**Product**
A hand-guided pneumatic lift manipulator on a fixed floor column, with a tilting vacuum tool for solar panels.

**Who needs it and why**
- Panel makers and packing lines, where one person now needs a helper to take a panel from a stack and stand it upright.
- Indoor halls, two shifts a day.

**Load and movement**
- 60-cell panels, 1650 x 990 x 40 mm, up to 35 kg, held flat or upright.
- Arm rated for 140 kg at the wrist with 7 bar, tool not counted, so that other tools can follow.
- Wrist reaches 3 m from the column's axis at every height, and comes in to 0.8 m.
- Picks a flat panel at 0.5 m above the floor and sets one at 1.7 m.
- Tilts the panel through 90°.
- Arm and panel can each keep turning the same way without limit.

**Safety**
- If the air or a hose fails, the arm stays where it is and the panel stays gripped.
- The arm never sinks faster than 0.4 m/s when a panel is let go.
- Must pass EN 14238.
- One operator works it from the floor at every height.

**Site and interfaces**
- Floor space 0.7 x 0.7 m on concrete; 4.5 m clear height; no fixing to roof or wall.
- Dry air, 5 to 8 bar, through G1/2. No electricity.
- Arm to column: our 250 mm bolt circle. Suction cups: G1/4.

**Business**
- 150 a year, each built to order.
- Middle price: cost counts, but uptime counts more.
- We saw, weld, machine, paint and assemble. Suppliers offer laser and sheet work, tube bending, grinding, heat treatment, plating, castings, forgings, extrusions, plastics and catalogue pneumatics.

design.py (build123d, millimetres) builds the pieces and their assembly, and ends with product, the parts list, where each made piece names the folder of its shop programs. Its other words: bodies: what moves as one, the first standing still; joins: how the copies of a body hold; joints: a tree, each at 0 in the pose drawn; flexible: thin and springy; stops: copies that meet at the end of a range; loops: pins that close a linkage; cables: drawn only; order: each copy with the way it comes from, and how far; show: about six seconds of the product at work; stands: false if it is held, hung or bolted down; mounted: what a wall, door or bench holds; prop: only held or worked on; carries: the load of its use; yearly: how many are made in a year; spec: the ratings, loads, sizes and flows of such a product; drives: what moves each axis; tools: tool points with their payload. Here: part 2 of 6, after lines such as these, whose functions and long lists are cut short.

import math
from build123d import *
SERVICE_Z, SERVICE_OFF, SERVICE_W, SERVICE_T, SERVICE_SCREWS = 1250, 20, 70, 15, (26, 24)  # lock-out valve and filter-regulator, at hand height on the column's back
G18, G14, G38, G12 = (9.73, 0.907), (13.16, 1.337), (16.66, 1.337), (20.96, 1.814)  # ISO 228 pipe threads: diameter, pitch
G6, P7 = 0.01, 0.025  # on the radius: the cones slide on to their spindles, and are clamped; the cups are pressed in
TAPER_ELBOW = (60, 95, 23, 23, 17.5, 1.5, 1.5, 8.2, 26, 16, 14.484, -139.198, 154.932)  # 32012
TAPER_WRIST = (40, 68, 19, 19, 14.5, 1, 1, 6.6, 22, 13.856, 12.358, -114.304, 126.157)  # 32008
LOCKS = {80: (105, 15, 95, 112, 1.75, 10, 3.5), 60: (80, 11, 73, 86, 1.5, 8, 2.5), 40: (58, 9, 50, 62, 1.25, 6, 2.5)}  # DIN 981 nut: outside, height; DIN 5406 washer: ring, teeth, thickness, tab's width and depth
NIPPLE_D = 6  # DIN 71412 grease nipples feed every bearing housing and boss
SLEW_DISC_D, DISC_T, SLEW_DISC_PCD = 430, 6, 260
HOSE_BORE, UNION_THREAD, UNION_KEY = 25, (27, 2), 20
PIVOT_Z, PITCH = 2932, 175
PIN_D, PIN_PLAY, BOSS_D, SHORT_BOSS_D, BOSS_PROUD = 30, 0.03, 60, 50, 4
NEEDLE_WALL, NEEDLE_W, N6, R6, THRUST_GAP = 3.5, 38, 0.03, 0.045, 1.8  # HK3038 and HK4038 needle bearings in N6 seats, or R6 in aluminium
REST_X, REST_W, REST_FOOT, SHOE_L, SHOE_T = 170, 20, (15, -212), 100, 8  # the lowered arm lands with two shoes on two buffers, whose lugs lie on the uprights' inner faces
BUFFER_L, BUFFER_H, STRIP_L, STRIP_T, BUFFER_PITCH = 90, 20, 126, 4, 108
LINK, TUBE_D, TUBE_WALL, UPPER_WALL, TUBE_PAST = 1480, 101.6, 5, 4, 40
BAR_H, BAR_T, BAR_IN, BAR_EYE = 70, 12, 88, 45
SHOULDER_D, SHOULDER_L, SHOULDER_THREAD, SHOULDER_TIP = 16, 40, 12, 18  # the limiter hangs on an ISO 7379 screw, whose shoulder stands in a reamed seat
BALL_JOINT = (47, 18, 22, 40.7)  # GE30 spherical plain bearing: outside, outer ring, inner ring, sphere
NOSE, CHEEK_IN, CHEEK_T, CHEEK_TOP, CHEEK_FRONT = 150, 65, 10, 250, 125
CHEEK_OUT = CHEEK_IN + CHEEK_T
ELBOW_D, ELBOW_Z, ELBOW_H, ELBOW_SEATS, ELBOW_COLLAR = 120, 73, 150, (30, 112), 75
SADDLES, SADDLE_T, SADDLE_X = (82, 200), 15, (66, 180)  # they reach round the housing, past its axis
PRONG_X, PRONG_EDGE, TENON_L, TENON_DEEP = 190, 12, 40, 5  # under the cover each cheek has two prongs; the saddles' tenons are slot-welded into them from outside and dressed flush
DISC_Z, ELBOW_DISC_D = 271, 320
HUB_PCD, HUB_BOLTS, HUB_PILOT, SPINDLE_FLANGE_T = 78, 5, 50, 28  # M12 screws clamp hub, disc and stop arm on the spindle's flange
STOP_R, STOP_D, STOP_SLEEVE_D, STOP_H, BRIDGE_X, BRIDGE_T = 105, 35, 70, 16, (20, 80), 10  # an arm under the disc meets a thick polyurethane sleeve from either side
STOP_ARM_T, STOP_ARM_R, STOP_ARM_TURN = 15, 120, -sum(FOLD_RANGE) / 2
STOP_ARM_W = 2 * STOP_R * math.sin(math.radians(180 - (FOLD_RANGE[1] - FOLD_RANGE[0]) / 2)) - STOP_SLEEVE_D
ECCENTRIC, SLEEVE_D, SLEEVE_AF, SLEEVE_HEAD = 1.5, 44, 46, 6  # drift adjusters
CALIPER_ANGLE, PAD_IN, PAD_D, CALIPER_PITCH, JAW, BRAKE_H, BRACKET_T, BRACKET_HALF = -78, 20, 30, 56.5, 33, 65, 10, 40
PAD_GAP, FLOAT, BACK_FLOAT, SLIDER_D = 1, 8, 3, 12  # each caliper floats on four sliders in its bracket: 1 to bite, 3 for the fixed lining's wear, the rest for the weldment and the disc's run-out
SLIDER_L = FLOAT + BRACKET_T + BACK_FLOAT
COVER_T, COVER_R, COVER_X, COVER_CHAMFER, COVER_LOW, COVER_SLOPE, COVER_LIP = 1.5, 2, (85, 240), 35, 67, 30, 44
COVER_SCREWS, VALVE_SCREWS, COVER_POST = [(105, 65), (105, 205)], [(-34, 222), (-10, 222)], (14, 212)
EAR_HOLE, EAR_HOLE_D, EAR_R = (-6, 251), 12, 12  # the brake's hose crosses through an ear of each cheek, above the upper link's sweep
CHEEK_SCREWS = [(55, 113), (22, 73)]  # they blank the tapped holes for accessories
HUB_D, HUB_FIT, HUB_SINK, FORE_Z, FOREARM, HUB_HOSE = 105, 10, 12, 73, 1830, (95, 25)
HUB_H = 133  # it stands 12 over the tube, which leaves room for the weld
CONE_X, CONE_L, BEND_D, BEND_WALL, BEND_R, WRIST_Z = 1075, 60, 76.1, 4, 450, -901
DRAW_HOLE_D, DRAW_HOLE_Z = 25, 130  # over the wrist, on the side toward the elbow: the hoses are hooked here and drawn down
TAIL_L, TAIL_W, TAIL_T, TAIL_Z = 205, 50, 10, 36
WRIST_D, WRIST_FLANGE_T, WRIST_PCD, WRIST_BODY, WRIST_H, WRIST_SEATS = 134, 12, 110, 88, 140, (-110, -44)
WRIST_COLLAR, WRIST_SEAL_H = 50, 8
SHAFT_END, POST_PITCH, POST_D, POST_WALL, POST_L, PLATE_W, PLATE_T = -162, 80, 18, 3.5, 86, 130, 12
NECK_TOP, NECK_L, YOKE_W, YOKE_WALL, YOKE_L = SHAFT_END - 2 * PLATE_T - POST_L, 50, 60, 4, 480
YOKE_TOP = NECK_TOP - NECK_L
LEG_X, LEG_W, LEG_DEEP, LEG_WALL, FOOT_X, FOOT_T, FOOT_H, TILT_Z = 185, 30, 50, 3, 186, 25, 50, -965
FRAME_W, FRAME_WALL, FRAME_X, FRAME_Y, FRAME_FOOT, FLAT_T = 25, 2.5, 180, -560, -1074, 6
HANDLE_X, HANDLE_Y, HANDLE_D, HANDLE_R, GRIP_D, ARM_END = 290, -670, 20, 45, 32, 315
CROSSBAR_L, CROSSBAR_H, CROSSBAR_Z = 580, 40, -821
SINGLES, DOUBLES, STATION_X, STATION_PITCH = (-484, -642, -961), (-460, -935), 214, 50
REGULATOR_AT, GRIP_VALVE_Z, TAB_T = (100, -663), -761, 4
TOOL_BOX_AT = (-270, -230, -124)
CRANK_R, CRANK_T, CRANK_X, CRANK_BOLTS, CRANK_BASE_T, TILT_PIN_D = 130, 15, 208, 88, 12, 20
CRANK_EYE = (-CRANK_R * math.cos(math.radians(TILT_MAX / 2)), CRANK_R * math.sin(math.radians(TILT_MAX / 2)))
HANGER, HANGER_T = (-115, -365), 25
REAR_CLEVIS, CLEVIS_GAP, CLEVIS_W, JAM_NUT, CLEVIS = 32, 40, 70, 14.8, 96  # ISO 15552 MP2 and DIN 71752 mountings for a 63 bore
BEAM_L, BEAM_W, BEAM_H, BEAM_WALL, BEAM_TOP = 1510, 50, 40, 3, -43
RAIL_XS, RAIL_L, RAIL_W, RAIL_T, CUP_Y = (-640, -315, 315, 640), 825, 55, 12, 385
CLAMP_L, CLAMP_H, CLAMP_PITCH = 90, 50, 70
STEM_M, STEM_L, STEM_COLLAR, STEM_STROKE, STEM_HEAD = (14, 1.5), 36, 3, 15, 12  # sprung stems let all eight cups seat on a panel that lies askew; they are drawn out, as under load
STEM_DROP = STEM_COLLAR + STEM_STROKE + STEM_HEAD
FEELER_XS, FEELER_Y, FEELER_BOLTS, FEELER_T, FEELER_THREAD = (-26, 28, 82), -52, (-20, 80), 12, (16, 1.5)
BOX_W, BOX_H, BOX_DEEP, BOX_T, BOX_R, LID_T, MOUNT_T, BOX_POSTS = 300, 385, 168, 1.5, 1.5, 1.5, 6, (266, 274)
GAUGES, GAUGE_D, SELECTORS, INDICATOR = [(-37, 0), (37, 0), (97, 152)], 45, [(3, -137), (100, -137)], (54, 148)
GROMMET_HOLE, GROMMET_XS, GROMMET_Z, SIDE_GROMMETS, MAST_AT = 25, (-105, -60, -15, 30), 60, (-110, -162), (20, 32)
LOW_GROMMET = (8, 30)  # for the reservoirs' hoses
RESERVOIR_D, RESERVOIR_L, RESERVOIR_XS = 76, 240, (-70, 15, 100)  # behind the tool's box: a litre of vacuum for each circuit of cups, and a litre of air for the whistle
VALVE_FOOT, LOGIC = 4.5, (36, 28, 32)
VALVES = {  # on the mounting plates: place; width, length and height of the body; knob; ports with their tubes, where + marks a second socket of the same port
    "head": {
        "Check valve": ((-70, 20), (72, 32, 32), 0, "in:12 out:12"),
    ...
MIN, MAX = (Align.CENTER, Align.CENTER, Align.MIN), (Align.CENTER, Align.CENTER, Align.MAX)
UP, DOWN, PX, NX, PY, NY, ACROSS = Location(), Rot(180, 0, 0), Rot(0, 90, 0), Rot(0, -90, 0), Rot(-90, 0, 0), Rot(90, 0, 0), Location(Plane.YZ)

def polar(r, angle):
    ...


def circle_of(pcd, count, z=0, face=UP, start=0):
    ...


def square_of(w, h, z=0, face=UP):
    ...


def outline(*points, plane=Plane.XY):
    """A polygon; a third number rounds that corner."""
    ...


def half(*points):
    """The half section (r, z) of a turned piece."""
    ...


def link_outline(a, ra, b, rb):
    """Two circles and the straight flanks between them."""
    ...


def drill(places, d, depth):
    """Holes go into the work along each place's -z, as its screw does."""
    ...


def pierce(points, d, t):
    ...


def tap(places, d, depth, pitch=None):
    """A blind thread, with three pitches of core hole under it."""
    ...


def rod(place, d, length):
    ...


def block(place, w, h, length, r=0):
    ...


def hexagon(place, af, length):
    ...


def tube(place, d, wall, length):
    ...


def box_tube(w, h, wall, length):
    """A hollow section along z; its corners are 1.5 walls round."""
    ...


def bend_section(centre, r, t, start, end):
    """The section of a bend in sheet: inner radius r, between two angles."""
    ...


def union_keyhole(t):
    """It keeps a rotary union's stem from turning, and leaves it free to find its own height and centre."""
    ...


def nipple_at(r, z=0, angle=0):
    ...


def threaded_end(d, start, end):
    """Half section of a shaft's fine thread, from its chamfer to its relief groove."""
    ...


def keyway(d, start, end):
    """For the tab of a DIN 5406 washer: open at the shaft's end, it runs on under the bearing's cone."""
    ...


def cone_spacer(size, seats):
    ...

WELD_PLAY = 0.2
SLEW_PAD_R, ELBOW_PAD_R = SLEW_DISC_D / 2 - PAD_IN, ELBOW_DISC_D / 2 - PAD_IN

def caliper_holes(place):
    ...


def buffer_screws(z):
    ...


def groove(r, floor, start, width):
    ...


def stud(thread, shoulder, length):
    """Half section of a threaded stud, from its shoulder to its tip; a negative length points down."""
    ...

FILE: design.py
# ================================================================ elbow
def make_cheek():
    rear, front, top = EAR_HOLE[0] - EAR_R, EAR_HOLE[0] + EAR_R, EAR_HOLE[1] + EAR_R
    prongs = [p for z in SADDLES for low, high in [(z - PRONG_EDGE, z + SADDLE_T + PRONG_EDGE)] for p in ((CHEEK_FRONT, low, 15), (PRONG_X, low, 4), (PRONG_X, high, 4), (CHEEK_FRONT, high, 15))]
    with BuildPart() as part:
        extrude(outline((-BAR_EYE, 0), polar(BAR_EYE, -43), *prongs, (CHEEK_FRONT, CHEEK_TOP, 4), (front, CHEEK_TOP, 2), (front, top, 10), (rear, top, 10), (rear, 234, 5), (-BAR_EYE, 234, 6)), CHEEK_T)
        with BuildSketch():
            with Locations(*((NOSE, z + SADDLE_T / 2) for z in SADDLES)):
                SlotCenterToCenter(TENON_L, SADDLE_T + WELD_PLAY)
        extrude(amount=CHEEK_T, mode=Mode.SUBTRACT)
        pierce([EAR_HOLE], EAR_HOLE_D, CHEEK_T)
        rod(UP, 2 * BAR_EYE, CHEEK_T)
        pierce([(0, 0)], BOSS_D + WELD_PLAY, CHEEK_T)
        pierce([(0, PITCH - ECCENTRIC)], SLEEVE_D, CHEEK_T)
        drill([Pos(-BAR_EYE, PITCH - ECCENTRIC, CHEEK_T / 2) * NX], 5, BAR_EYE)  # a set screw locks the sleeve
        pierce(COVER_SCREWS, 6, CHEEK_T)
        pierce(VALVE_SCREWS, 5, CHEEK_T)
        pierce(CHEEK_SCREWS, 8, CHEEK_T)
    return part.part


def make_saddle():
    back, front = (x - NOSE for x in SADDLE_X)
    with BuildPart() as part:
        extrude(outline((back, -CHEEK_IN), (front, -CHEEK_IN), (front, CHEEK_IN), (back, CHEEK_IN)), SADDLE_T)
        with BuildSketch():
            Rectangle(TENON_L, 2 * (CHEEK_IN + TENON_DEEP))
        extrude(amount=SADDLE_T)
        pierce([(0, 0)], ELBOW_D + WELD_PLAY, SADDLE_T)
    return part.part


def make_stop_bridge():
    rear, front = BRIDGE_X
    with BuildPart() as part:
        extrude(outline((rear, -CHEEK_IN), (front, -CHEEK_IN), (front, CHEEK_IN), (rear, CHEEK_IN)), BRIDGE_T)
        pierce([(NOSE - STOP_R, 0)], STOP_D + WELD_PLAY, BRIDGE_T)
    return part.part


def make_stop_post():
    with BuildPart() as part:
        rod(UP, STOP_D, BRIDGE_T + STOP_H)
    return part.part


def hub_bolts(z=0):
    """One stands opposite the forearm, where its weight pulls; the hoses pass between the two in front."""
    return circle_of(HUB_PCD, HUB_BOLTS, z, start=180)


def make_stop_arm():
    with BuildPart() as part:
        with BuildSketch(Plane.XY.rotated((0, 0, STOP_ARM_TURN))) as sketch:
            Circle(HUB_D / 2)
            with Locations((STOP_ARM_R / 2, 0)):
                SlotOverall(STOP_ARM_R, STOP_ARM_W)
            fillet([v for v in sketch.vertices() if 0 < v.X < HUB_D / 2 and v.Y], 15)
        extrude(amount=STOP_ARM_T)
        pierce([(0, 0)], HUB_PILOT + 0.3, STOP_ARM_T)
        drill(hub_bolts(STOP_ARM_T), 13, STOP_ARM_T)
    return part.part


ELBOW_NIPPLE, COVER_POST_L = nipple_at(ELBOW_D / 2, sum(ELBOW_SEATS) / 2), COVER_X[1] - COVER_T - NOSE - ELBOW_D / 2


def make_cover_post():
    with BuildPart() as part:
        rod(UP, COVER_POST[0], COVER_POST_L)
        tap([Pos(0, 0, COVER_POST_L)], 6, 12)
    return part.part


def make_elbow_housing():
    (low, high), r, seat = ELBOW_SEATS, ELBOW_D / 2, TAPER_ELBOW[1] / 2 - P7
    with BuildPart() as part:
        revolve(half((seat + 1, 0), (r - 1, 0), (r, 1), (r, ELBOW_H - 1), (r - 1, ELBOW_H), (seat + 1, ELBOW_H), (seat, ELBOW_H - 1), (seat, high), (seat - 5, high), (seat - 5, low), (seat, low), (seat, 1)), Axis.Z)
        drill([ELBOW_NIPPLE], NIPPLE_D, r)
    return part.part


ELBOW_NUT_Z, ELBOW_SPINDLE_END, NILOS_T = ELBOW_SEATS[0] - TAPER_ELBOW[2], -9, 0.5
SPINDLE_TOP = DISC_Z - DISC_T / 2 - STOP_ARM_T - ELBOW_Z


def make_elbow_spindle():
    r, back, under = TAPER_ELBOW[0] / 2, ELBOW_SEATS[1] + TAPER_ELBOW[2], SPINDLE_TOP - SPINDLE_FLANGE_T
    collar, rim, pilot, tip = ELBOW_COLLAR / 2, HUB_D / 2, HUB_PILOT / 2 - 0.025, SPINDLE_TOP + STOP_ARM_T + DISC_T + HUB_FIT - 2
    with BuildPart() as part:
        revolve(half((HOSE_BORE / 2, ELBOW_SPINDLE_END), *threaded_end(2 * r, ELBOW_SPINDLE_END, ELBOW_NUT_Z), (r - G6, back, 1.5), (collar - 1.5, back), (collar, back + 3), (collar, under, 2),
                     (rim, under), (rim, SPINDLE_TOP), (pilot, SPINDLE_TOP), (pilot, tip - 2), (pilot - 1, tip), (HOSE_BORE / 2, tip)), Axis.Z)
        drill(hub_bolts(SPINDLE_TOP), 12, 21)
        drill(hub_bolts(SPINDLE_TOP), 10.2, 24)
        keyway(2 * r, ELBOW_SPINDLE_END, ELBOW_NUT_Z)
    return part.part


def make_elbow_spacer():
    with BuildPart() as part:
        cone_spacer(TAPER_ELBOW, ELBOW_SEATS)
    return part.part


def make_drift_sleeve():
    """Turning the pair moves the upper pin fore and aft, which plumbs the elbow's axis."""
    r = SLEEVE_D / 2 - 0.02
    with BuildPart() as part:
        hexagon(UP, SLEEVE_AF, SLEEVE_HEAD)
        revolve(half((0, 0), (0, -CHEEK_T), (r - 0.5, -CHEEK_T), (r, 0.5 - CHEEK_T), (r, 0)), Axis.Z)
        drill([Pos(0, ECCENTRIC, SLEEVE_HEAD)], PIN_D, SLEEVE_HEAD + CHEEK_T)
    return part.part


def make_elbow_disc():
    with BuildPart() as part:
        tube(UP, ELBOW_DISC_D, (ELBOW_DISC_D - HUB_PILOT - 0.3) / 2, DISC_T)
        drill(hub_bolts(DISC_T), 13, DISC_T)
    return part.part


CALIPER_AT = Pos(NOSE, 0, 0) * Rot(0, 0, CALIPER_ANGLE) * Pos(ELBOW_PAD_R, 0, 0)


def make_elbow_brake_bracket():
    corner = lambda x, y: (*tuple((CALIPER_AT * Pos(x * BRACKET_HALF, y * BRACKET_HALF)).position)[:2], 6)
    with BuildPart() as part:
        extrude(outline((35, -CHEEK_OUT), (35, -CHEEK_OUT - 20, 10), corner(1, -1), corner(1, 1), corner(-1, 1), (80, -CHEEK_OUT - 12, 5), (80, -CHEEK_OUT)), BRACKET_T)
        caliper_holes(CALIPER_AT)
    return part.part


CALIPER_W, JAW_GAP, JAW_STEP = 74, 8, (-17, -20.5)  # the stop arm passes over the step
CALIPER_SECTION = [(-37, -JAW), (44, -JAW), (44, 12), (37, 19), (-14, 19), (-18, 15), (-18, JAW_GAP), (24, JAW_GAP), (24, -JAW_GAP), (JAW_STEP[0], -JAW_GAP), JAW_STEP, (-37, JAW_STEP[1])]


def make_caliper():
    with BuildPart() as part:
        extrude(outline(*CALIPER_SECTION, plane=Plane.XZ), CALIPER_W / 2, both=True)
        drill([Pos(0, 0, -JAW) * DOWN], PAD_D + 1, JAW - JAW_GAP)
        tap(square_of(CALIPER_PITCH, CALIPER_PITCH, -JAW, DOWN), 6, 17)
    return part.part


def make_caliper_slider():
    with BuildPart() as part:
        tube(UP, SLIDER_D, 2.5, SLIDER_L)
    return part.part


def cover_walls():
    """The cover's five walls from the near side round to the far one: where each starts on the outside, its heading, its length, and the heights of its lower edge."""
    (back, front), side = COVER_X, CHEEK_OUT + COVER_T
    corners = [(back, side), (front - COVER_CHAMFER, side), (front, side - COVER_CHAMFER)]
    corners += [(x, -y) for x, y in reversed(corners)]
    setback = (COVER_R + COVER_T) * math.tan(math.radians(22.5))
    lows = [COVER_LOW - (front - x - setback * 0.71 * (back < x < front)) * math.tan(math.radians(COVER_SLOPE)) for x, _ in corners]
    return [(Vector(a) + Vector(polar(setback * (k > 0), -45 * k)), -45 * k, math.dist(a, b) - setback * ((k > 0) + (k < 4)), lows[k], lows[k + 1]) for k, (a, b) in enumerate(zip(corners, corners[1:]))]


def make_elbow_cover():
    with BuildPart() as part:
        for k, (start, heading, length, low, next_low) in enumerate(cover_walls()):
            wall = Plane(start, x_dir=polar(1, heading), z_dir=polar(1, heading - 90))
            extrude(outline((0, low), (length, next_low), (length, CHEEK_TOP), (0, CHEEK_TOP), plane=wall), COVER_T, dir=wall.z_dir)
            if k < 4:
                centre = wall.from_local_coords((length, 0, COVER_R + COVER_T))
                extrude(Pos(0, 0, next_low) * bend_section(centre, COVER_R, COVER_T, heading + 45, heading + 90), CHEEK_TOP - next_low, dir=(0, 0, 1))
        drill([Pos(x, 100, z) * PY for x, z in COVER_SCREWS], 6.6, 200)
        drill([Pos(COVER_X[1], 0, COVER_POST[1]) * PX], 6.6, COVER_T)
    return part.part


FLOOR_L = (COVER_X[1] - COVER_X[0]) / math.cos(math.radians(COVER_SLOPE))
FLOOR_LIP_W = 124


def floor_outline():
    side, run = CHEEK_OUT + COVER_T, COVER_CHAMFER / math.cos(math.radians(COVER_SLOPE))
    edge = [(0, side), (FLOOR_L - run, side), (FLOOR_L, side - COVER_CHAMFER)]
    return [*((x, -y) for x, y in edge), *reversed(edge)]


def make_cover_floor():
    with BuildPart() as part:
        extrude(outline(*floor_outline()), COVER_T)
        extrude(Plane.XZ * bend_section((0, COVER_R + COVER_T), COVER_R, COVER_T, -90 - COVER_SLOPE, -90), FLOOR_LIP_W / 2, both=True)
        with Locations(Pos(0, 0, COVER_R + COVER_T) * Rot(0, COVER_SLOPE, 0) * Pos(-COVER_LIP / 2, 0, -COVER_R)):
            Box(COVER_LIP, FLOOR_LIP_W, COVER_T, align=MAX)
    return part.part


# ================================================================ forearm
def make_hub():
    r, bore = HUB_D / 2, HUB_PILOT / 2
    with BuildPart() as part:
        revolve(half((bore + 1, 0), (r, 0), (r, HUB_H - 2), (r - 2, HUB_H), (0, HUB_H), (0, HUB_H - 10), (bore - 1, HUB_H - 10), (bore - 1, HUB_FIT), (bore, HUB_FIT), (bore, 1)), Axis.Z)
        drill(hub_bolts(HUB_H), 13, HUB_H)
        drill(hub_bolts(HUB_H), 19, HUB_SINK)
        drill([Pos(r, 0, HUB_HOSE[0] - DISC_T / 2) * PX], HUB_HOSE[1], r)
    return part.part


COPE_X = 16


def make_forearm_tube():
    with BuildPart() as part:
        tube(Pos(COPE_X, 0, 0) * PX, TUBE_D, TUBE_WALL, CONE_X - COPE_X)
        drill([Pos(0, 0, TUBE_D)], HUB_D, 2 * TUBE_D)
    return part.part


def make_forearm_cone():
    big, small = TUBE_D / 2, BEND_D / 2
    with BuildPart() as part:
        revolve(half((28, -10), (big - TUBE_WALL - 1.2, -10), (big - TUBE_WALL - 0.2, -9), (big - TUBE_WALL - 0.2, 0), (big, 0), (big, 5), (small, CONE_L), (small - BEND_WALL - 0.2, CONE_L),
                     (small - BEND_WALL - 0.2, CONE_L + 9), (small - BEND_WALL - 1.2, CONE_L + 10), (28, CONE_L + 10)), Axis.Z)
    return part.part


def bent(d, wall, run, r, drop):
    """A tube or rod that runs along +x from the origin and bends down."""
    with BuildLine(Plane.XZ) as path:
        FilletPolyline((0, 0), (run, 0), (run, -drop), radius=r)
    with BuildSketch(Plane.YZ) as section:
        Circle(d / 2)
        if wall:
            Circle(d / 2 - wall, mode=Mode.SUBTRACT)
    sweep(section.sketch, path.line)


BEND_RUN, BEND_DROP = FOREARM - CONE_X - CONE_L, FORE_Z - WRIST_Z - WRIST_FLANGE_T
DRAW_HOLE = Location(Plane((BEND_RUN - BEND_D / 2, 0, DRAW_HOLE_Z - BEND_DROP), x_dir=(0, 1, 0), z_dir=(-1, 0, 0)))


def make_forearm_bend():
    with BuildPart() as part:
        bent(BEND_D, BEND_WALL, BEND_RUN, BEND_R, BEND_DROP)
        drill([DRAW_HOLE], DRAW_HOLE_D, BEND_D / 4)
    return part.part


def make_forearm_flange():
    with BuildPart() as part:
        rod(UP, WRIST_D, WRIST_FLANGE_T)
        drill(circle_of(WRIST_PCD, 6, WRIST_FLANGE_T), 9, WRIST_FLANGE_T)
        union_keyhole(WRIST_FLANGE_T)
    return part.part


def make_tail():
    with BuildPart() as part:
        extrude(outline((-40, TAIL_W / 2), (-TAIL_L, TAIL_W / 2, 8), (-TAIL_L, -TAIL_W / 2, 8), (-40, -TAIL_W / 2)), TAIL_T)
        pierce([(0, 0)], HUB_D, TAIL_T)
    return part.part


# ================================================================ wrist
WRIST_NIPPLE = nipple_at(WRIST_BODY / 2, sum(WRIST_SEATS) / 2, 60)


def make_wrist_housing():
    (low, high), r, body, seat = WRIST_SEATS, WRIST_D / 2, WRIST_BODY / 2, TAPER_WRIST[1] / 2 - P7
    with BuildPart() as part:
        revolve(half((seat + 1, -WRIST_H), (body - 1, -WRIST_H), (body, 1 - WRIST_H), (body, -36), (body + 8, -28), (r - 1, -28), (r, -27), (r, -1), (r - 1, 0), (seat + 3, 0), (seat + 2, -1),
                     (seat + 2, high + 18), (seat, high + 16), (seat, high), (seat - 4, high), (seat - 4, low), (seat, low), (seat, 1 - WRIST_H)), Axis.Z)
        tap(circle_of(WRIST_PCD, 6), 8, 20)
        drill([WRIST_NIPPLE], NIPPLE_D, body)
    return part.part


WRIST_NUT_Z, WRIST_SHAFT_TOP = WRIST_SEATS[1] + TAPER_WRIST[2], -12


def make_wrist_shaft():
    r, back, rim = TAPER_WRIST[0] / 2, WRIST_SEATS[0] - TAPER_WRIST[2], WRIST_D / 2
    with BuildPart() as part:
        revolve(half((HOSE_BORE / 2, WRIST_SHAFT_TOP), *threaded_end(2 * r, WRIST_SHAFT_TOP, WRIST_NUT_Z), (r - G6, back, 1), (WRIST_COLLAR / 2 - 1, back), (WRIST_COLLAR / 2, back - 2), (WRIST_COLLAR / 2, -WRIST_H - 1), (WRIST_BODY / 2, -WRIST_H - 1),
                     (WRIST_BODY / 2 + 6, SHAFT_END + 13), (rim - 1, SHAFT_END + 13), (rim, SHAFT_END + 12), (rim, SHAFT_END), (HOSE_BORE / 2, SHAFT_END)), Axis.Z)
        drill([Pos(0, 0, SHAFT_END) * DOWN], UNION_THREAD[0], 20)
        drill(square_of(POST_PITCH, POST_PITCH, SHAFT_END, DOWN), 10, 13)
        keyway(2 * r, WRIST_SHAFT_TOP, WRIST_NUT_Z)
    return part.part


def make_wrist_spacer():
    with BuildPart() as part:
        cone_spacer(TAPER_WRIST, WRIST_SEATS)
    return part.part


def make_wrist_plate():
    with BuildPart() as part:
        block(UP, PLATE_W, PLATE_W, PLATE_T, 10)
        drill(square_of(POST_PITCH, POST_PITCH, PLATE_T), 10.5, PLATE_T)
        pierce([(0, 0)], 46, PLATE_T)
    return part.part


def make_wrist_post():
    with BuildPart() as part:
        tube(UP, POST_D, POST_WALL, POST_L)
    return part.part


# ================================================================ tool frame
def make_neck_plate():
    with BuildPart() as part:
        extrude(outline((-58, -58, 8), (105, -58, 8), (105, 58, 8), (-58, 58, 8)), PLATE_T)
        drill(square_of(POST_PITCH, POST_PITCH, PLATE_T), 10.5, PLATE_T)
        pierce([(0, 0)], 12, PLATE_T)  # vent
    return part.part


def make_neck():
    with BuildPart() as part:
        box_tube(YOKE_W, YOKE_W, YOKE_WALL, NECK_L)
    return part.part


def make_yoke():
    with BuildPart() as part:
        box_tube(YOKE_W, YOKE_W, YOKE_WALL, YOKE_L)
    return part.part


LEG_L = YOKE_TOP - YOKE_W - TILT_Z - FOOT_H


def make_leg():
    with BuildPart() as part:
        box_tube(LEG_W, LEG_DEEP, LEG_WALL, LEG_L)
    return part.part


def make_leg_foot():
    r = LEG_DEEP / 2
    with BuildPart() as part:
        extrude(outline((-r, 0), (r, 0), (r, FOOT_H), (-r, FOOT_H)), FOOT_T)
        rod(UP, LEG_DEEP, FOOT_T)
        pierce([(0, 0)], TILT_PIN_D + 3, FOOT_T)
    return part.part


def make_hanger():
    root, top = -YOKE_W / 2 - HANGER[0], YOKE_TOP - HANGER[1] - 6
    with BuildPart() as part:
        extrude(outline((root, -17), (root, top), (-17, 15, 14), (-17, -17, 14)), HANGER_T)
        pierce([(0, 0)], 16, HANGER_T)
    return part.part


FRAME_RAIL_L, FRAME_POST_L, FRAME_ARM_L = -FRAME_Y - FRAME_W / 2 - YOKE_W / 2, YOKE_TOP - FRAME_FOOT, ARM_END - FRAME_X - FRAME_W / 2


def make_frame_rail():
    with BuildPart() as part:
        box_tube(FRAME_W, FRAME_W, FRAME_WALL, FRAME_RAIL_L)
    return part.part


def station_screws(heights):
    return [z + way * STATION_PITCH / 2 for z in heights for way in (-1, 1)]


def make_left_post():
    with BuildPart() as part:
        box_tube(FRAME_W, FRAME_W, FRAME_WALL, FRAME_POST_L)
        drill([Pos(0, FRAME_W / 2, z - FRAME_FOOT) * PY for z in station_screws(SINGLES)], 5.5, FRAME_W)
        drill([Pos(FRAME_W / 2, 0, z - FRAME_FOOT) * PX for z in station_screws([GRIP_VALVE_Z])], 5.5, FRAME_W)
    return part.part


def make_right_post():
    with BuildPart() as part:
        box_tube(FRAME_W, FRAME_W, FRAME_WALL, FRAME_POST_L)
        drill([Pos(0, FRAME_W / 2, z - FRAME_FOOT) * PY for z in station_screws(DOUBLES)], 5.5, FRAME_W)
    return part.part


def make_frame_arm():
    with BuildPart() as part:
        block(UP, FRAME_W, FRAME_W, FRAME_ARM_L)  # solid, for the handle's screw
        drill([Pos(0, FRAME_W / 2, HANDLE_X - FRAME_X - FRAME_W / 2) * PY], 9, FRAME_W)
    return part.part


def make_frame_brace():
    with BuildPart() as part:
        extrude(outline((0, 0), (80, 0), (80, 8), (8, 200), (0, 200)), TAB_T)
    return part.part


def make_handle_foot():
    end = (HANDLE_X - FRAME_X, HANDLE_Y - FRAME_Y)
    with BuildPart() as part:
        extrude(link_outline((0, 0), 22, end, 16), FLAT_T)
        pierce([end], 9, FLAT_T)
        pierce([(0, 0)], 8, FLAT_T)  # drain
    return part.part


def make_crossbar():
    with BuildPart() as part:
        with BuildSketch():
            SlotOverall(CROSSBAR_L, CROSSBAR_H)
            with GridLocations(85, 0, 3, 1):
                SlotOverall(52, 10, mode=Mode.SUBTRACT)
        extrude(amount=FLAT_T)
    return part.part


def make_regulator_tab():
    root = FRAME_X - FRAME_W / 2 - REGULATOR_AT[0]
    with BuildPart() as part:
        extrude(outline((-25, -42, 8), (root, -42), (root, 42), (-25, 42, 8)), TAB_T)
        pierce([(0, z) for z in station_screws([0])], 5.5, TAB_T)
    return part.part


RESERVOIR_SCREWS = [(x, way * BOX_POSTS[1] / 2) for x in RESERVOIR_XS for way in (-1, 1)]


def make_box_bracket():
    w, top, low = BOX_W / 2, BOX_H / 2 + 4, YOKE_TOP - TOOL_BOX_AT[2]
    a, b = (-FRAME_X - TOOL_BOX_AT[0] + way * (FRAME_W / 2 + 0.2) for way in (-1, 1))
    with BuildPart() as part:
        extrude(outline((-w + 4, -155, 8), (a - 25, low - FRAME_W, 5), (a, low - FRAME_W), (a, low), (b, low), (b, low - FRAME_W), (w + 14, low - FRAME_W, 8), (w + 14, top, 8), (40, top, 8),
                        (20, 155, 20), (-w + 4, 155, 8)), FLAT_T)
        with BuildSketch():
            RectangleRounded(220, 240, 30)
        extrude(amount=FLAT_T, mode=Mode.SUBTRACT)
        drill(square_of(*BOX_POSTS, FLAT_T), 6, FLAT_T)
        pierce(RESERVOIR_SCREWS, 6, FLAT_T)
    return part.part


HANDLE_RUN, HANDLE_DROP = FRAME_Y - FRAME_W / 2 - HANDLE_Y, FRAME_POST_L - FRAME_W / 2


def make_handle():
    with BuildPart() as part:
        bent(HANDLE_D, 0, HANDLE_RUN, HANDLE_R, HANDLE_DROP)
        tap([NX, Pos(HANDLE_RUN, 0, -HANDLE_DROP) * DOWN], 8, 18)
    return part.part


# ================================================================ tilt drive and cup beam
CRANK_FOOT = BEAM_TOP + CRANK_BASE_T


def make_crank():
    with BuildPart() as part:
        extrude(link_outline((0, 0), BEAM_W / 2, CRANK_EYE, 17), CRANK_T)
        extrude(outline((-BEAM_W / 2, CRANK_FOOT), (BEAM_W / 2, CRANK_FOOT), (BEAM_W / 2, 0), (-BEAM_W / 2, 15)), CRANK_T)
        pierce([(0, 0), CRANK_EYE], 16, CRANK_T)
    return part.part


def make_crank_base():
    with BuildPart() as part:
        block(UP, CRANK_BOLTS + 28, BEAM_W, CRANK_BASE_T, 6)
        pierce([(-CRANK_BOLTS / 2, 0), (CRANK_BOLTS / 2, 0)], 9, CRANK_BASE_T)
    return part.part


TILT_PIN_GRIP, TILT_PIN_TIP = 29, 37


def make_tilt_pin():
    r, end, fit = TILT_PIN_D / 2 - 0.02, -TILT_PIN_GRIP - TILT_PIN_TIP, 7.99
    with BuildPart() as part:
        hexagon(UP, 27, 8)
        revolve(half((0, 0), (0, end), (6.5, end), (fit, end + 1.5), (fit, -TILT_PIN_GRIP), (r - 0.3, -TILT_PIN_GRIP), (r, 0.3 - TILT_PIN_GRIP), (r, 0)), Axis.Z)
    return part.part


BEAM_BOLT_XS, SPACER_D = [*(side * CRANK_X + way * CRANK_BOLTS / 2 for side in (-1, 1) for way in (-1, 1)), *FEELER_BOLTS], 12


def make_beam():
    with BuildPart() as part:
        box_tube(BEAM_W, BEAM_H, BEAM_WALL, BEAM_L)
        bolts = [Pos(0, BEAM_H / 2, BEAM_L / 2 + x) * PY for x in BEAM_BOLT_XS]
        drill(bolts, 9, BEAM_H)
        drill(bolts, SPACER_D + 0.5, BEAM_WALL)
    return part.part


def make_beam_spacer():
    """Keeps its bolt from crushing the beam."""
    with BuildPart() as part:
        tube(UP, SPACER_D, 1.5, BEAM_H - BEAM_WALL)
    return part.part


def make_cup_rail():
    inner = CLAMP_L / 2 + 25
    with BuildPart() as part:
        with BuildSketch():
            SlotOverall(RAIL_L, RAIL_W, rotation=90)
            with GridLocations(0, CUP_Y + inner, 1, 2):
                SlotCenterToCenter(CUP_Y - inner, STEM_M[0] + 0.5, rotation=90, mode=Mode.SUBTRACT)
        extrude(amount=RAIL_T)
        pierce([(0, -CLAMP_PITCH / 2), (0, CLAMP_PITCH / 2)], 8, RAIL_T)
    return part.part


# The clamp's feet stand 1 clear of the rail, so that its screws squeeze the beam.
CLAMP_HALF = [(BEAM_W / 2 + 0.5, BEAM_H), (BEAM_W / 2 + 0.5, 1), (CLAMP_L / 2, 1), (CLAMP_L / 2, CLAMP_H - 2), (CLAMP_L / 2 - 2, CLAMP_H)]
CLAMP_SECTION = [*CLAMP_HALF, *((-y, z) for y, z in reversed(CLAMP_HALF))]


def make_rail_clamp():
    with BuildPart() as part:
        extrude(outline(*CLAMP_SECTION, plane=Plane.YZ), RAIL_W / 2, both=True)
        pierce([(0, -CLAMP_PITCH / 2), (0, CLAMP_PITCH / 2)], 9, CLAMP_H)
        pierce([(0, 0)], 8, CLAMP_H)
    return part.part


def make_feeler_plate():
    left, right = FEELER_XS[0] - 20, FEELER_XS[-1] + 20
    with BuildPart() as part:
        extrude(outline((left, FEELER_Y - 20, 8), (right, FEELER_Y - 20, 8), (right, 20, 8), (left, 20, 8)), FEELER_T)
        pierce([(x, 0) for x in FEELER_BOLTS], 9, FEELER_T)
        pierce([(x, FEELER_Y) for x in FEELER_XS], FEELER_THREAD[0], FEELER_T)
    return part.part


# ================================================================ control boxes
def tray():
    """A floor and four walls, folded from one blank."""
    edge = BOX_R + BOX_T
    block(UP, BOX_W - 2 * edge, BOX_H - 2 * edge, BOX_T)
    for turn, out, long in ((0, BOX_W, BOX_H), (90, BOX_H, BOX_W), (180, BOX_W, BOX_H), (270, BOX_H, BOX_W)):
        extrude(Rot(0, 0, turn) * (Plane.XZ * bend_section((out / 2 - edge, edge), BOX_R, BOX_T, -90, 0)), long / 2 - edge, both=True)
        block(Rot(0, 0, turn) * Pos(out / 2 - BOX_T / 2, 0, edge), BOX_T, long - 2 * edge, BOX_DEEP - edge)
    drill(square_of(*BOX_POSTS, BOX_T), 6.6, BOX_T)
    drill([Pos(x, -BOX_H / 2, GROMMET_Z) * NY for x in GROMMET_XS], GROMMET_HOLE, BOX_T)


TOOL_GROMMETS = [*(Pos(BOX_W / 2, y, GROMMET_Z) * PX for y in SIDE_GROMMETS), Pos(LOW_GROMMET[0], -BOX_H / 2, LOW_GROMMET[1]) * NY]


def make_tool_box():
    with BuildPart() as part:
        tray()
        drill(TOOL_GROMMETS, GROMMET_HOLE, BOX_T)
    return part.part


def make_head_box():
    with BuildPart() as part:
        tray()
        drill([Pos(MAST_AT[0], BOX_H / 2, MAST_AT[1]) * PY], 16.5, BOX_T)
    return part.part


def lid():
    block(UP, BOX_W + 4, BOX_H + 4, LID_T, 8)
    drill(square_of(*BOX_POSTS, LID_T), 6.6, LID_T)


def make_head_lid():
    with BuildPart() as part:
        lid()
    return part.part


def make_tool_lid():
    with BuildPart() as part:
        lid()
        pierce(GAUGES, GAUGE_D + 0.5, LID_T)
        pierce([*SELECTORS, INDICATOR], 22.5, LID_T)  # IEC 60947 22 mm operators
    return part.part


def valve_screws(valves):
    return [(x + way * (w / 2 + 6), y) for (x, y), (w, _, _), _, _ in valves for way in (-1, 1)]


def mounting_plate(body):
    block(UP, BOX_W - 12, BOX_H - 70, MOUNT_T, 8)
    drill(square_of(*BOX_POSTS, MOUNT_T), 6.6, MOUNT_T)
    pierce(valve_screws(VALVES[body].values()), 5, MOUNT_T)


def make_mounting_plate():
    with BuildPart() as part:
        mounting_plate("tool")
    return part.part


def make_head_mounting_plate():
    with BuildPart() as part:
        mounting_plate("head")
    return part.part


BOX_POST_L, BOX_POST_STUD = BOX_DEEP - BOX_T - MOUNT_T, 14


def make_box_post():
    with BuildPart() as part:
        hexagon(UP, 12, BOX_POST_L)
        revolve(half((0, 0), *stud((6, 1), 0, -BOX_POST_STUD), (0, -BOX_POST_STUD)), Axis.Z)
        tap([Pos(0, 0, BOX_POST_L)], 6, 13)
    return part.part


# ================================================================ bought parts
HEX = {5: (8, 3.5, 4.7), 8: (13, 5.3, 6.8), 10: (16, 6.4, 8.4), 12: (18, 7.5, 10.8), 14: (21, 8.8, 12.8), 16: (24, 10, 14.8), 20: (30, 12.5, 18)}  # across flats, bolt head, nut
SOCKET = {5: (8.5, 4), 6: (10, 5), 8: (13, 6), 10: (16, 8), 12: (18, 10), 14: (21, 12)}  # head, key


def socket(z, af, depth):
    with BuildSketch(Plane.XY.offset(z)) as sketch:
        RegularPolygon(af / 2, 6, major_radius=False)
    extrude(sketch.sketch, -depth, mode=Mode.SUBTRACT)


def cap_screw(d, length):
    with BuildPart() as part:
        rod(UP, SOCKET[d][0], d)
        rod(DOWN, d, length)
        socket(d, SOCKET[d][1], 0.55 * d)
    return part.part


def hex_bolt(d, length):
    with BuildPart() as part:
        hexagon(UP, *HEX[d][:2])
        rod(DOWN, d, length)
    return part.part


def button_screw(d, length):
    with BuildPart() as part:
        revolve(half((0, -length), (d / 2, -length), (d / 2, 0), (0.875 * d, 0), (0.875 * d, 0.1 * d), (0.72 * d, 0.36 * d), (0.4 * d, 0.55 * d), (0, 0.55 * d)), Axis.Z)
        socket(0.55 * d, round(0.63 * d), 0.33 * d)
    return part.part


def countersunk_screw(d, length):
    with BuildPart() as part:
        revolve(half((0, -length), (d / 2, -length), (d / 2, -0.62 * d), (1.12 * d, 0), (0, 0)), Axis.Z)
        socket(0, round(0.63 * d), 0.4 * d)
    return part.part


def set_screw(d, length):
    with BuildPart() as part:
        rod(DOWN, d, length)
        socket(0, d / 2, 0.7 * d)
    return part.part


def studding(d, length):
    with BuildPart() as part:
        rod(DOWN, d, length)
    return part.part


def nut(d, height=None, af=None):
    with BuildPart() as part:
        hexagon(UP, af or HEX[d][0], height or HEX[d][2])
        pierce([(0, 0)], d, height or HEX[d][2])
    return part.part


def lock_nut(d, height):
    with BuildPart() as part:
        hexagon(UP, HEX[d][0], HEX[d][2])
        rod(UP, 0.9 * HEX[d][0], height)
        pierce([(0, 0)], d, height)
    return part.part


def ring(bore, d, height):
    with BuildPart() as part:
        tube(UP, d, (d - bore) / 2, height)
    return part.part


def shoulder_screw():
    with BuildPart() as part:
        revolve(half((0, -SHOULDER_TIP), (SHOULDER_THREAD / 2, -SHOULDER_TIP), (SHOULDER_THREAD / 2, -4), (4.8, -4), (4.8, 0), (SHOULDER_D / 2 - 0.5, 0), (SHOULDER_D / 2 - 0.01, 0.5),
                     (SHOULDER_D / 2 - 0.01, SHOULDER_L), (12, SHOULDER_L), (12, SHOULDER_L + 9), (11, SHOULDER_L + 10), (0, SHOULDER_L + 10)), Axis.Z)
        socket(SHOULDER_L + 10, 8, 6.6)
    return part.part

def shaft_nut(bore):
    """DIN 981, with four slots for a hook spanner."""
    d, height = LOCKS[bore][:2]
    with BuildPart() as part:
        tube(UP, d, (d - bore) / 2, height)
        with PolarLocations(d / 2, 4):
            Box(6, 7, height, align=MIN, mode=Mode.SUBTRACT)
    return part.part


def tab_washer(bore):
    """DIN 5406: its tab lies in the shaft's keyway, and one tooth is bent up into a slot of the nut."""
    nut_d, _, d, teeth, t, tab, deep = LOCKS[bore]
    with BuildPart() as part:
        with BuildSketch():
            Circle(d / 2)
            with PolarLocations((d + teeth) / 4 - 1, 12, 180 + 360 / 13, 360 * 12 / 13):
                Rectangle((teeth - d) / 2 + 2, 6)
            with Locations((6.5 - t - nut_d / 2, 0)):
                Rectangle(8, 6)
            Circle(bore / 2 + 0.1, mode=Mode.SUBTRACT)
            with Locations((bore / 2, 0)):
                Rectangle(2 * deep, tab)
        extrude(amount=t)
        block(Pos(2.5 - nut_d / 2 - t / 2, 0, t), t, 6, 5)
    return part.part


def nilos_ring():
    """A steel shield, clamped under the cone; its rim runs on the cup's face."""
    bore, od, back, _, cup = TAPER_ELBOW[:5]
    rim, rise = od / 2 - 1, back - cup - 0.05
    with BuildPart() as part:
        revolve(half((bore / 2 + 0.1, 0), (rim - NILOS_T, 0), (rim - NILOS_T, rise), (rim, rise), (rim, -NILOS_T), (bore / 2 + 0.1, -NILOS_T)), Axis.Z)
    return part.part


def eye_bearing():
    od, width, _, sphere = BALL_JOINT
    with BuildPart() as part:
        Cylinder(od / 2, width)
        Sphere(sphere / 2 + 0.02, mode=Mode.SUBTRACT)
    return part.part


def eye_ball():
    od, _, width, sphere = BALL_JOINT
    with BuildPart() as part:
        Sphere(sphere / 2)
        Box(od, od, width, mode=Mode.INTERSECT)
        Cylinder(PIN_D / 2, width, mode=Mode.SUBTRACT)
    return part.part


def taper_cup(size):
    _, od, _, _, width, _, corner, _, _, angle, _, apex, _ = size
    race = lambda z: 0.04 + (z - apex) * math.tan(math.radians(angle))
    with BuildPart() as part:
        revolve(half((race(0), 0), (od / 2, 0, corner), (od / 2, width), (race(width), width)), Axis.Z)
    return part.part


def taper_cone(size):
    """The inner ring with its rollers and cage."""
    bore, od, back, width, _, corner, _, roller, count, angle, lean, apex, slant = size
    taper, long, low, high = math.radians(angle - lean), 0.68 * width, back - 0.87 * width, back - 0.19 * width
    r_low, r_high = ((z - apex) * math.tan(math.radians(lean) - taper) + 0.05 for z in (low, high))
    cage, flare, mid = (bore + od) / 4 + 0.2 * roller, 0.41 * width * math.tan(math.radians(lean)), (low + high) / 2
    with BuildPart() as part:
        revolve(half((cage - flare, mid - 0.41 * width), (cage + flare, mid + 0.41 * width), (cage + flare - 0.12 * roller, mid + 0.41 * width), (cage - flare - 0.12 * roller, mid - 0.41 * width)), Axis.Z)
        with Locations(*[Rot(0, 0, 360 * k / count) * Pos(0, 0, apex) * Rot(0, lean, 0) * Pos(0, 0, slant) for k in range(count)]):
            Cone((slant - long / 2) * math.tan(taper), (slant + long / 2) * math.tan(taper), long)
        revolve(half((bore / 2, back - width), (r_low + 0.12 * roller, back - width), (r_low + 0.12 * roller, low), (r_low, low), (r_high, high), (r_high + 0.35 * roller, high),
                     (r_high + 0.35 * roller, back), (bore / 2, back, corner)), Axis.Z)
    return part.part


def needle_bearing(pin_d):
    r, inner = pin_d / 2 + NEEDLE_WALL, pin_d / 2
    with BuildPart() as part:
        revolve(half((inner + 0.6, 0), (r - 0.5, 0), (r, 0.5), (r, NEEDLE_W - 0.5), (r - 0.5, NEEDLE_W), (inner + 0.6, NEEDLE_W), (inner + 0.6, NEEDLE_W - 2), (inner, NEEDLE_W - 2), (inner, 2), (inner + 0.6, 2)), Axis.Z)
    return part.part


def lip_seal(bore, d, height):
    """A U section, open toward -z; its lips are drawn free, 0.4 into the faces that they seal on."""
    a, b = bore / 2, d / 2
    with BuildPart() as part:
        revolve(half((a - 0.4, 0), (a + 1.2, 0), (a + 2, height - 3), (b - 2, height - 3), (b - 1.2, 0), (b + 0.4, 0), (b, height / 2), (b, height), (a + 0.4, height), (a, height / 2)), Axis.Z)
    return part.part


def o_ring(bore, cord):
    with BuildPart() as part:
        Torus((bore + cord) / 2, cord / 2)
    return part.part


def flanged_bush():
    with BuildPart() as part:
        revolve(half((10, -10), (11.5, -10), (11.5, 0), (15, 0), (15, 1.5), (10, 1.5)), Axis.Z)
    return part.part


UNION_PORTS = (54, 39, 24, 69)


def union_body(ways):
    with BuildPart() as part:
        rod(UP, 42, max(UNION_PORTS[:ways]) + 11)
        rod(DOWN, UNION_THREAD[0], 16)
        for z in UNION_PORTS[:ways]:
            rod(Pos(0, 0, z) * NX, 14, 36)
        drill([Pos(0, 0, 55)], 18.1, 71)
        drill([Pos(0, 0, 55)], 26.1, 10)
    return part.part


UNION_BARBS, BARB_L = ((-4.5, 0, 6), (2.5, 5, 2.5), (6, 0, 2.5), (2.5, -5, 2.5)), 10  # for a tube of 8 and three of 4


def union_stem(length, ways):
    """Its hoses are put on outside, and follow it through the keyhole: one in a push-in socket, or four on barbs, all within the hexagon."""
    with BuildPart() as part:
        revolve(half((0, -length), (9, -length), (9, 45.05), (13, 45.05), (13, 54.95), (0, 54.95)), Axis.Z)
        hexagon(Pos(0, 0, -length), UNION_KEY, 20)
        if ways == 1:
            drill([Pos(0, 0, -length) * DOWN], 12.1, 20)
            drill([Pos(0, 0, -length) * DOWN], 10, length + 55)
        else:
            for x, y, d in UNION_BARBS:
                rod(Pos(x, y, -length) * DOWN, d, BARB_L)
                drill([Pos(x, y, -length - BARB_L) * DOWN], 0.75 * d, length + BARB_L + 50)
    return part.part


def push_in_elbow(thread, length, hose):
    """Its outlet points along +x, one and a half hoses over the shoulder."""
    with BuildPart() as part:
        rod(DOWN, thread[0], length)
        hexagon(UP, round(thread[0] + 3), 5)
        rod(UP, hose + 5, 2 * hose + 4)
        rod(Pos(0, 0, 1.5 * hose + 1) * PX, hose + 4, 2.5 * hose)
        drill([Pos(0, 0, -length) * DOWN], 0.7 * hose, length + 1.8 * hose)
        drill([Pos(2.5 * hose, 0, 1.5 * hose + 1) * PX], 0.7 * hose, 2.5 * hose)
    return part.part


TAP_Z, TAP_L = 11, 22


def holding_valve(hose, tapped=False):
    """A piloted valve that screws into a cylinder's G3/8 port: the hose leaves along +x, the pilot's tube on top, and the tube of a tap on the cylinder's side along +y."""
    side, reach, top = holding_ports(hose)
    with BuildPart() as part:
        rod(DOWN, G38[0], 9)
        hexagon(UP, 22, 5)
        rod(UP, hose + 12, top - 8)
        rod(UP, 10, top)
        rod(Pos(0, 0, side) * PX, hose + 6, reach)
        if tapped:
            rod(Pos(0, 0, TAP_Z) * PY, 10, TAP_L)
        drill([Pos(0, 0, -9) * DOWN], 10, side + 14)
        drill([Pos(reach, 0, side) * PX], hose - 2, reach)
        drill([Pos(reach, 0, side) * PX], hose - COLLET_GRIP, 14)
    return part.part


def holding_ports(hose):
    """Height and reach of the hose's socket, and height of the pilot's."""
    return hose + 7, 2 * hose + 10, 2 * hose + 22


BURST_L, TEE_L, TEE_BRANCH = 42, 26, (10, 16)
COLLET_GRIP = 0.04  # a push-in socket's collet and seal close on the stem


def burst_valve():
    with BuildPart() as part:
        rod(DOWN, G38[0], 9)
        hexagon(UP, 22, BURST_L)
        drill([Pos(0, 0, BURST_L)], G38[0], 11)
        drill([Pos(0, 0, BURST_L)], 10, BURST_L + 9)
    return part.part


def pilot_tee():
    """Its stem plugs into a socket for 8 mm tube; the 4 mm branch points along +z."""
    with BuildPart() as part:
        rod(NX, 8, 14)
        rod(PX, 14, TEE_L)
        rod(Pos(TEE_BRANCH[0], 0, 0), 9, TEE_BRANCH[1])
        drill([Pos(TEE_L, 0, 0) * PX], 6, TEE_L + 14)
    return part.part


GALLERY_ZS, MANIFOLD_ARM = (17, 31), 22


def vacuum_manifold(galleries):
    """The lower gallery feeds the two cups of its rail. With one gallery, the inlet is toward +x; with two, both inlets are toward -x, and the upper one runs through."""
    with BuildPart() as part:
        rod(DOWN, 8, 8)
        hexagon(UP, 17, 5)
        rod(UP, 14, GALLERY_ZS[galleries - 1] + 9)
        rod(Pos(0, -MANIFOLD_ARM, GALLERY_ZS[0]) * PY, 12, 2 * MANIFOLD_ARM)
        rod(Pos(0, 0, GALLERY_ZS[galleries - 1]) * PX, 12, MANIFOLD_ARM)
        if galleries > 1:
            for z in GALLERY_ZS:
                rod(Pos(0, 0, z) * NX, 12, MANIFOLD_ARM)
                drill([Pos(-MANIFOLD_ARM, 0, z) * NX], 8 - COLLET_GRIP, 14)
    return part.part


def inlet_valve():
    with BuildPart() as part:
        rod(DOWN, G12[0], 12)
        hexagon(UP, 27, 52)
        rod(UP, 14, 80)
        rod(Pos(0, 0, 26) * PX, 10, 22)
        block(Pos(22, 0, 18), 4, 16, 75)
        drill([Pos(0, 0, 80)], 10, 92)
    return part.part


SERVICE_PORTS = [Pos(way * SERVICE_W / 2, 0, SERVICE_W / 2) * face for way, face in ((-1, NX), (1, PX))]


def filter_regulator():
    """Its back lies on z = 0; the knob is up, the gauge in front, the bowl and its drain below."""
    w = SERVICE_W / 2
    with BuildPart() as part:
        block(UP, SERVICE_W, SERVICE_W, SERVICE_W, 4)
        rod(Pos(0, w, w) * PY, 48, 55)
        rod(Pos(0, -w, w) * NY, 58, 105)
        rod(Pos(0, -w, w) * NY, 12, 120)
        rod(Pos(0, 0, SERVICE_W), 40, 22)
        drill(SERVICE_PORTS, G12[0], 14)
        drill(SERVICE_PORTS, 12, w)
        pierce([(way * SERVICE_SCREWS[0], SERVICE_SCREWS[1]) for way in (-1, 1)], 6.6, SERVICE_W)
    return part.part


def air_coupling():
    with BuildPart() as part:
        hexagon(UP, 19, 18)
        rod(UP, 18, 48)
        rod(Pos(0, 0, 24), 24, 20)
        drill([Pos(0, 0, 48)], 12, 16)
    return part.part


RESERVOIR_AXIS = RESERVOIR_D / 2 + 2


def vacuum_reservoir():
    """It lies along y on a foot, with its port toward +y."""
    r, end = RESERVOIR_D / 2, RESERVOIR_L / 2
    with BuildPart() as part:
        block(UP, 24, BOX_POSTS[1] + 20, VALVE_FOOT, 4)
        revolve(Pos(0, 0, RESERVOIR_AXIS) * outline((0, -end), (r, -end, 12), (r, end, 12), (7, end), (7, end + 10), (0, end + 10)), Axis((0, 0, RESERVOIR_AXIS), (0, 1, 0)))
        revolve(Pos(0, 0, RESERVOIR_AXIS) * outline((0, 2 - end), (r - 1.5, 2 - end, 11), (r - 1.5, end - 2, 11), (3, end - 2), (3, end + 10), (0, end + 10)),
                Axis((0, 0, RESERVOIR_AXIS), (0, 1, 0)), mode=Mode.SUBTRACT)
        pierce([(0, way * BOX_POSTS[1] / 2) for way in (-1, 1)], 6.6, VALVE_FOOT)
    return part.part


def stem_sleeve():
    with BuildPart() as part:
        hexagon(DOWN, 22, STEM_COLLAR)
        rod(UP, STEM_M[0], STEM_L)
        drill([Pos(0, 0, STEM_L)], 8.06, STEM_L + STEM_COLLAR)
    return part.part


STEM_TOP = STEM_L + 10


def cup_stem():
    with BuildPart() as part:
        hexagon(Pos(0, 0, -STEM_DROP), 17, STEM_HEAD)
        rod(Pos(0, 0, -STEM_DROP), 8, STEM_DROP + STEM_L)
        rod(Pos(0, 0, STEM_L), 13, STEM_TOP - STEM_L)
        drill([Pos(0, 0, STEM_TOP)], 5, STEM_TOP + STEM_DROP)
        drill([Pos(0, 0, STEM_TOP)], G18[0], 7.5)
        drill([Pos(0, 0, -STEM_DROP) * DOWN], G14[0], 10.2)
    return part.part


RELIEF_PORT = Pos(24, 0, 232)


def safety_valve():
    with BuildPart() as part:
        rod(DOWN, G14[0], 9)
        hexagon(UP, 17, 8)
        rod(UP, 15, 36)
        drill([Pos(0, 0, -9) * DOWN], 7, 15)
    return part.part


def air_tank():
    with BuildPart() as part:
        revolve(half((0, -16), (6, -16), (6, 0), (14, 0), (14, 4), (45, 10, 20), (45, 216, 20), (10, 222), (10, 236), (0, 236)), Axis.Z)
        rod(RELIEF_PORT * at(-14), 20, 14)
        drill([RELIEF_PORT], G14[0], 20)
        revolve(half((0, 8), (42, 14, 18), (42, 212, 18), (4, 219), (4, 236), (0, 236)), Axis.Z, mode=Mode.SUBTRACT)
    return part.part


def brake_cylinder():
    with BuildPart() as part:
        block(UP, 72, 72, 8, 6)
        rod(UP, 70, BRAKE_H)
        block(Pos(0, 0, BRAKE_H - 10), 72, 72, 10, 6)
        rod(Pos(0, 0, 18) * NY, 11, 44)
        drill(square_of(CALIPER_PITCH, CALIPER_PITCH, BRAKE_H), 6.6, BRAKE_H)
        drill([Pos(0, 0, BRAKE_H)], 20.1, 20)
        drill([Pos(0, 0, BRAKE_H - 11)], 63, 18)
    return part.part


def brake_ram():
    with BuildPart() as part:
        rod(Pos(0, 0, BRAKE_H - 29), 62.9, 10)
        rod(Pos(0, 0, BRAKE_H - 20), 20, 10 + JAW + SLIDER_L)
    return part.part


def disc(d, height):
    with BuildPart() as part:
        rod(UP, d, height)
    return part.part


def rubber_buffer():
    """A polyurethane bar, bonded on a steel strip."""
    with BuildPart() as part:
        block(UP, STRIP_L, REST_W, STRIP_T)
        block(Pos(0, 0, STRIP_T), BUFFER_L, REST_W, BUFFER_H, 3)
        drill(buffer_screws(STRIP_T), 6.6, STRIP_T)
    return part.part


def rear_clevis():
    """The pin runs along x through the origin; the cylinder stands toward +z."""
    with BuildPart() as part:
        block(Pos(0, 0, REAR_CLEVIS - 10), 75, 75, 10, 8)
        ear = (CLEVIS_W - CLEVIS_GAP) / 2
        for x in (-CLEVIS_W / 2, CLEVIS_GAP / 2):
            rod(Pos(x, 0, 0) * PX, 32, ear)
            block(Pos(x + ear / 2, 0, 0), ear, 32, REAR_CLEVIS - 10)
        drill([Pos(CLEVIS_W / 2, 0, 0) * PX], 16, CLEVIS_W)
        drill(square_of(TILT_CYLINDER_TG, TILT_CYLINDER_TG, REAR_CLEVIS), 9, 10)
        drill([Pos(0, 0, REAR_CLEVIS)], TILT_CYLINDER_B + 0.2, 4.5)
    return part.part


def rod_clevis():
    with BuildPart() as part:
        rod(UP, 26, 24)
        block(Pos(0, 0, 24), 32, 32, CLEVIS - 5)
        chamfer(part.edges().filter_by(Axis.X).group_by(Axis.Z)[-1], 7)
        with Locations((0, 0, CLEVIS - 64)):
            Box(16, 40, 90, align=MIN, mode=Mode.SUBTRACT)
        drill([Pos(20, 0, CLEVIS) * PX], 16, 40)
        drill([DOWN], 16, CLEVIS - 64)
    return part.part


def clevis_pin(grip):
    with BuildPart() as part:
        revolve(half((0, -grip - 5), (7, -grip - 5), (7.97, -grip - 4), *groove(7.97, 6, -grip - 1.55, 1.35), (7.97, 0), (11, 0), (11, 3), (0, 3)), Axis.Z)
    return part.part


def e_clip():
    with BuildPart() as part:
        tube(UP, 23, 5.5, 1.3)
        with Locations((8, 0, 0)):
            Box(16, 10.5, 1.3, align=MIN, mode=Mode.SUBTRACT)
    return part.part


def tube_plug(w, h, wall):
    with BuildPart() as part:
        block(UP, w, h, 3, 1.5 * wall)
        block(DOWN, w - 2 * wall, h - 2 * wall, 12, 0.5 * wall)
        with Locations((0, 0, 0)):
            Box(w - 2 * wall - 4, h - 2 * wall - 4, 12, align=MAX, mode=Mode.SUBTRACT)
    return part.part


def grommet(hole, t):
    r = hole / 2
    with BuildPart() as part:
        revolve(half((r - 2.5, -t - 2.5), (r + 0.5, -t - 2.5), (r + 1.5, -t), (r, -t), (r, 0), (r + 2.5, 0), (r + 2.5, 2.5), (r - 2.5, 2.5)), Axis.Z)
    return part.part


def round_plug(d):
    with BuildPart() as part:
        revolve(half((0, 2), (d / 2 + 5, 2), (d / 2 + 5, 0), (d / 2 + 0.8, 0), (d / 2 + 0.8, -12), (d / 2 - 1, -15), (d / 2 - 4, -15), (d / 2 - 4, 0), (0, 0)), Axis.Z)
    return part.part


def foam_grip():
    with BuildPart() as part:
        bent(GRIP_D, (GRIP_D - 0.96 * HANDLE_D) / 2, HANDLE_RUN - 2, HANDLE_R, HANDLE_DROP - 1)
    return part.part


STATION_W, STATION_DEEP, LEGEND_T = 84, 62, 1


def station(height):
    with BuildPart() as part:
        block(UP, STATION_W, height, STATION_DEEP, 5)
        block(Pos(0, 0, STATION_DEEP), 34, height - 28, LEGEND_T, 3)  # legend plate
        for way, face in ((1, PY), (-1, NY)):
            rod(Pos(0, way * height / 2, 25) * face, 22, 12)
        drill(square_of(STATION_W - 14, height - 14, STATION_DEEP), 7, 3)
        drill(square_of(2 * (STATION_X - FRAME_X), STATION_PITCH, 0, DOWN), 5, 13)
    return part.part
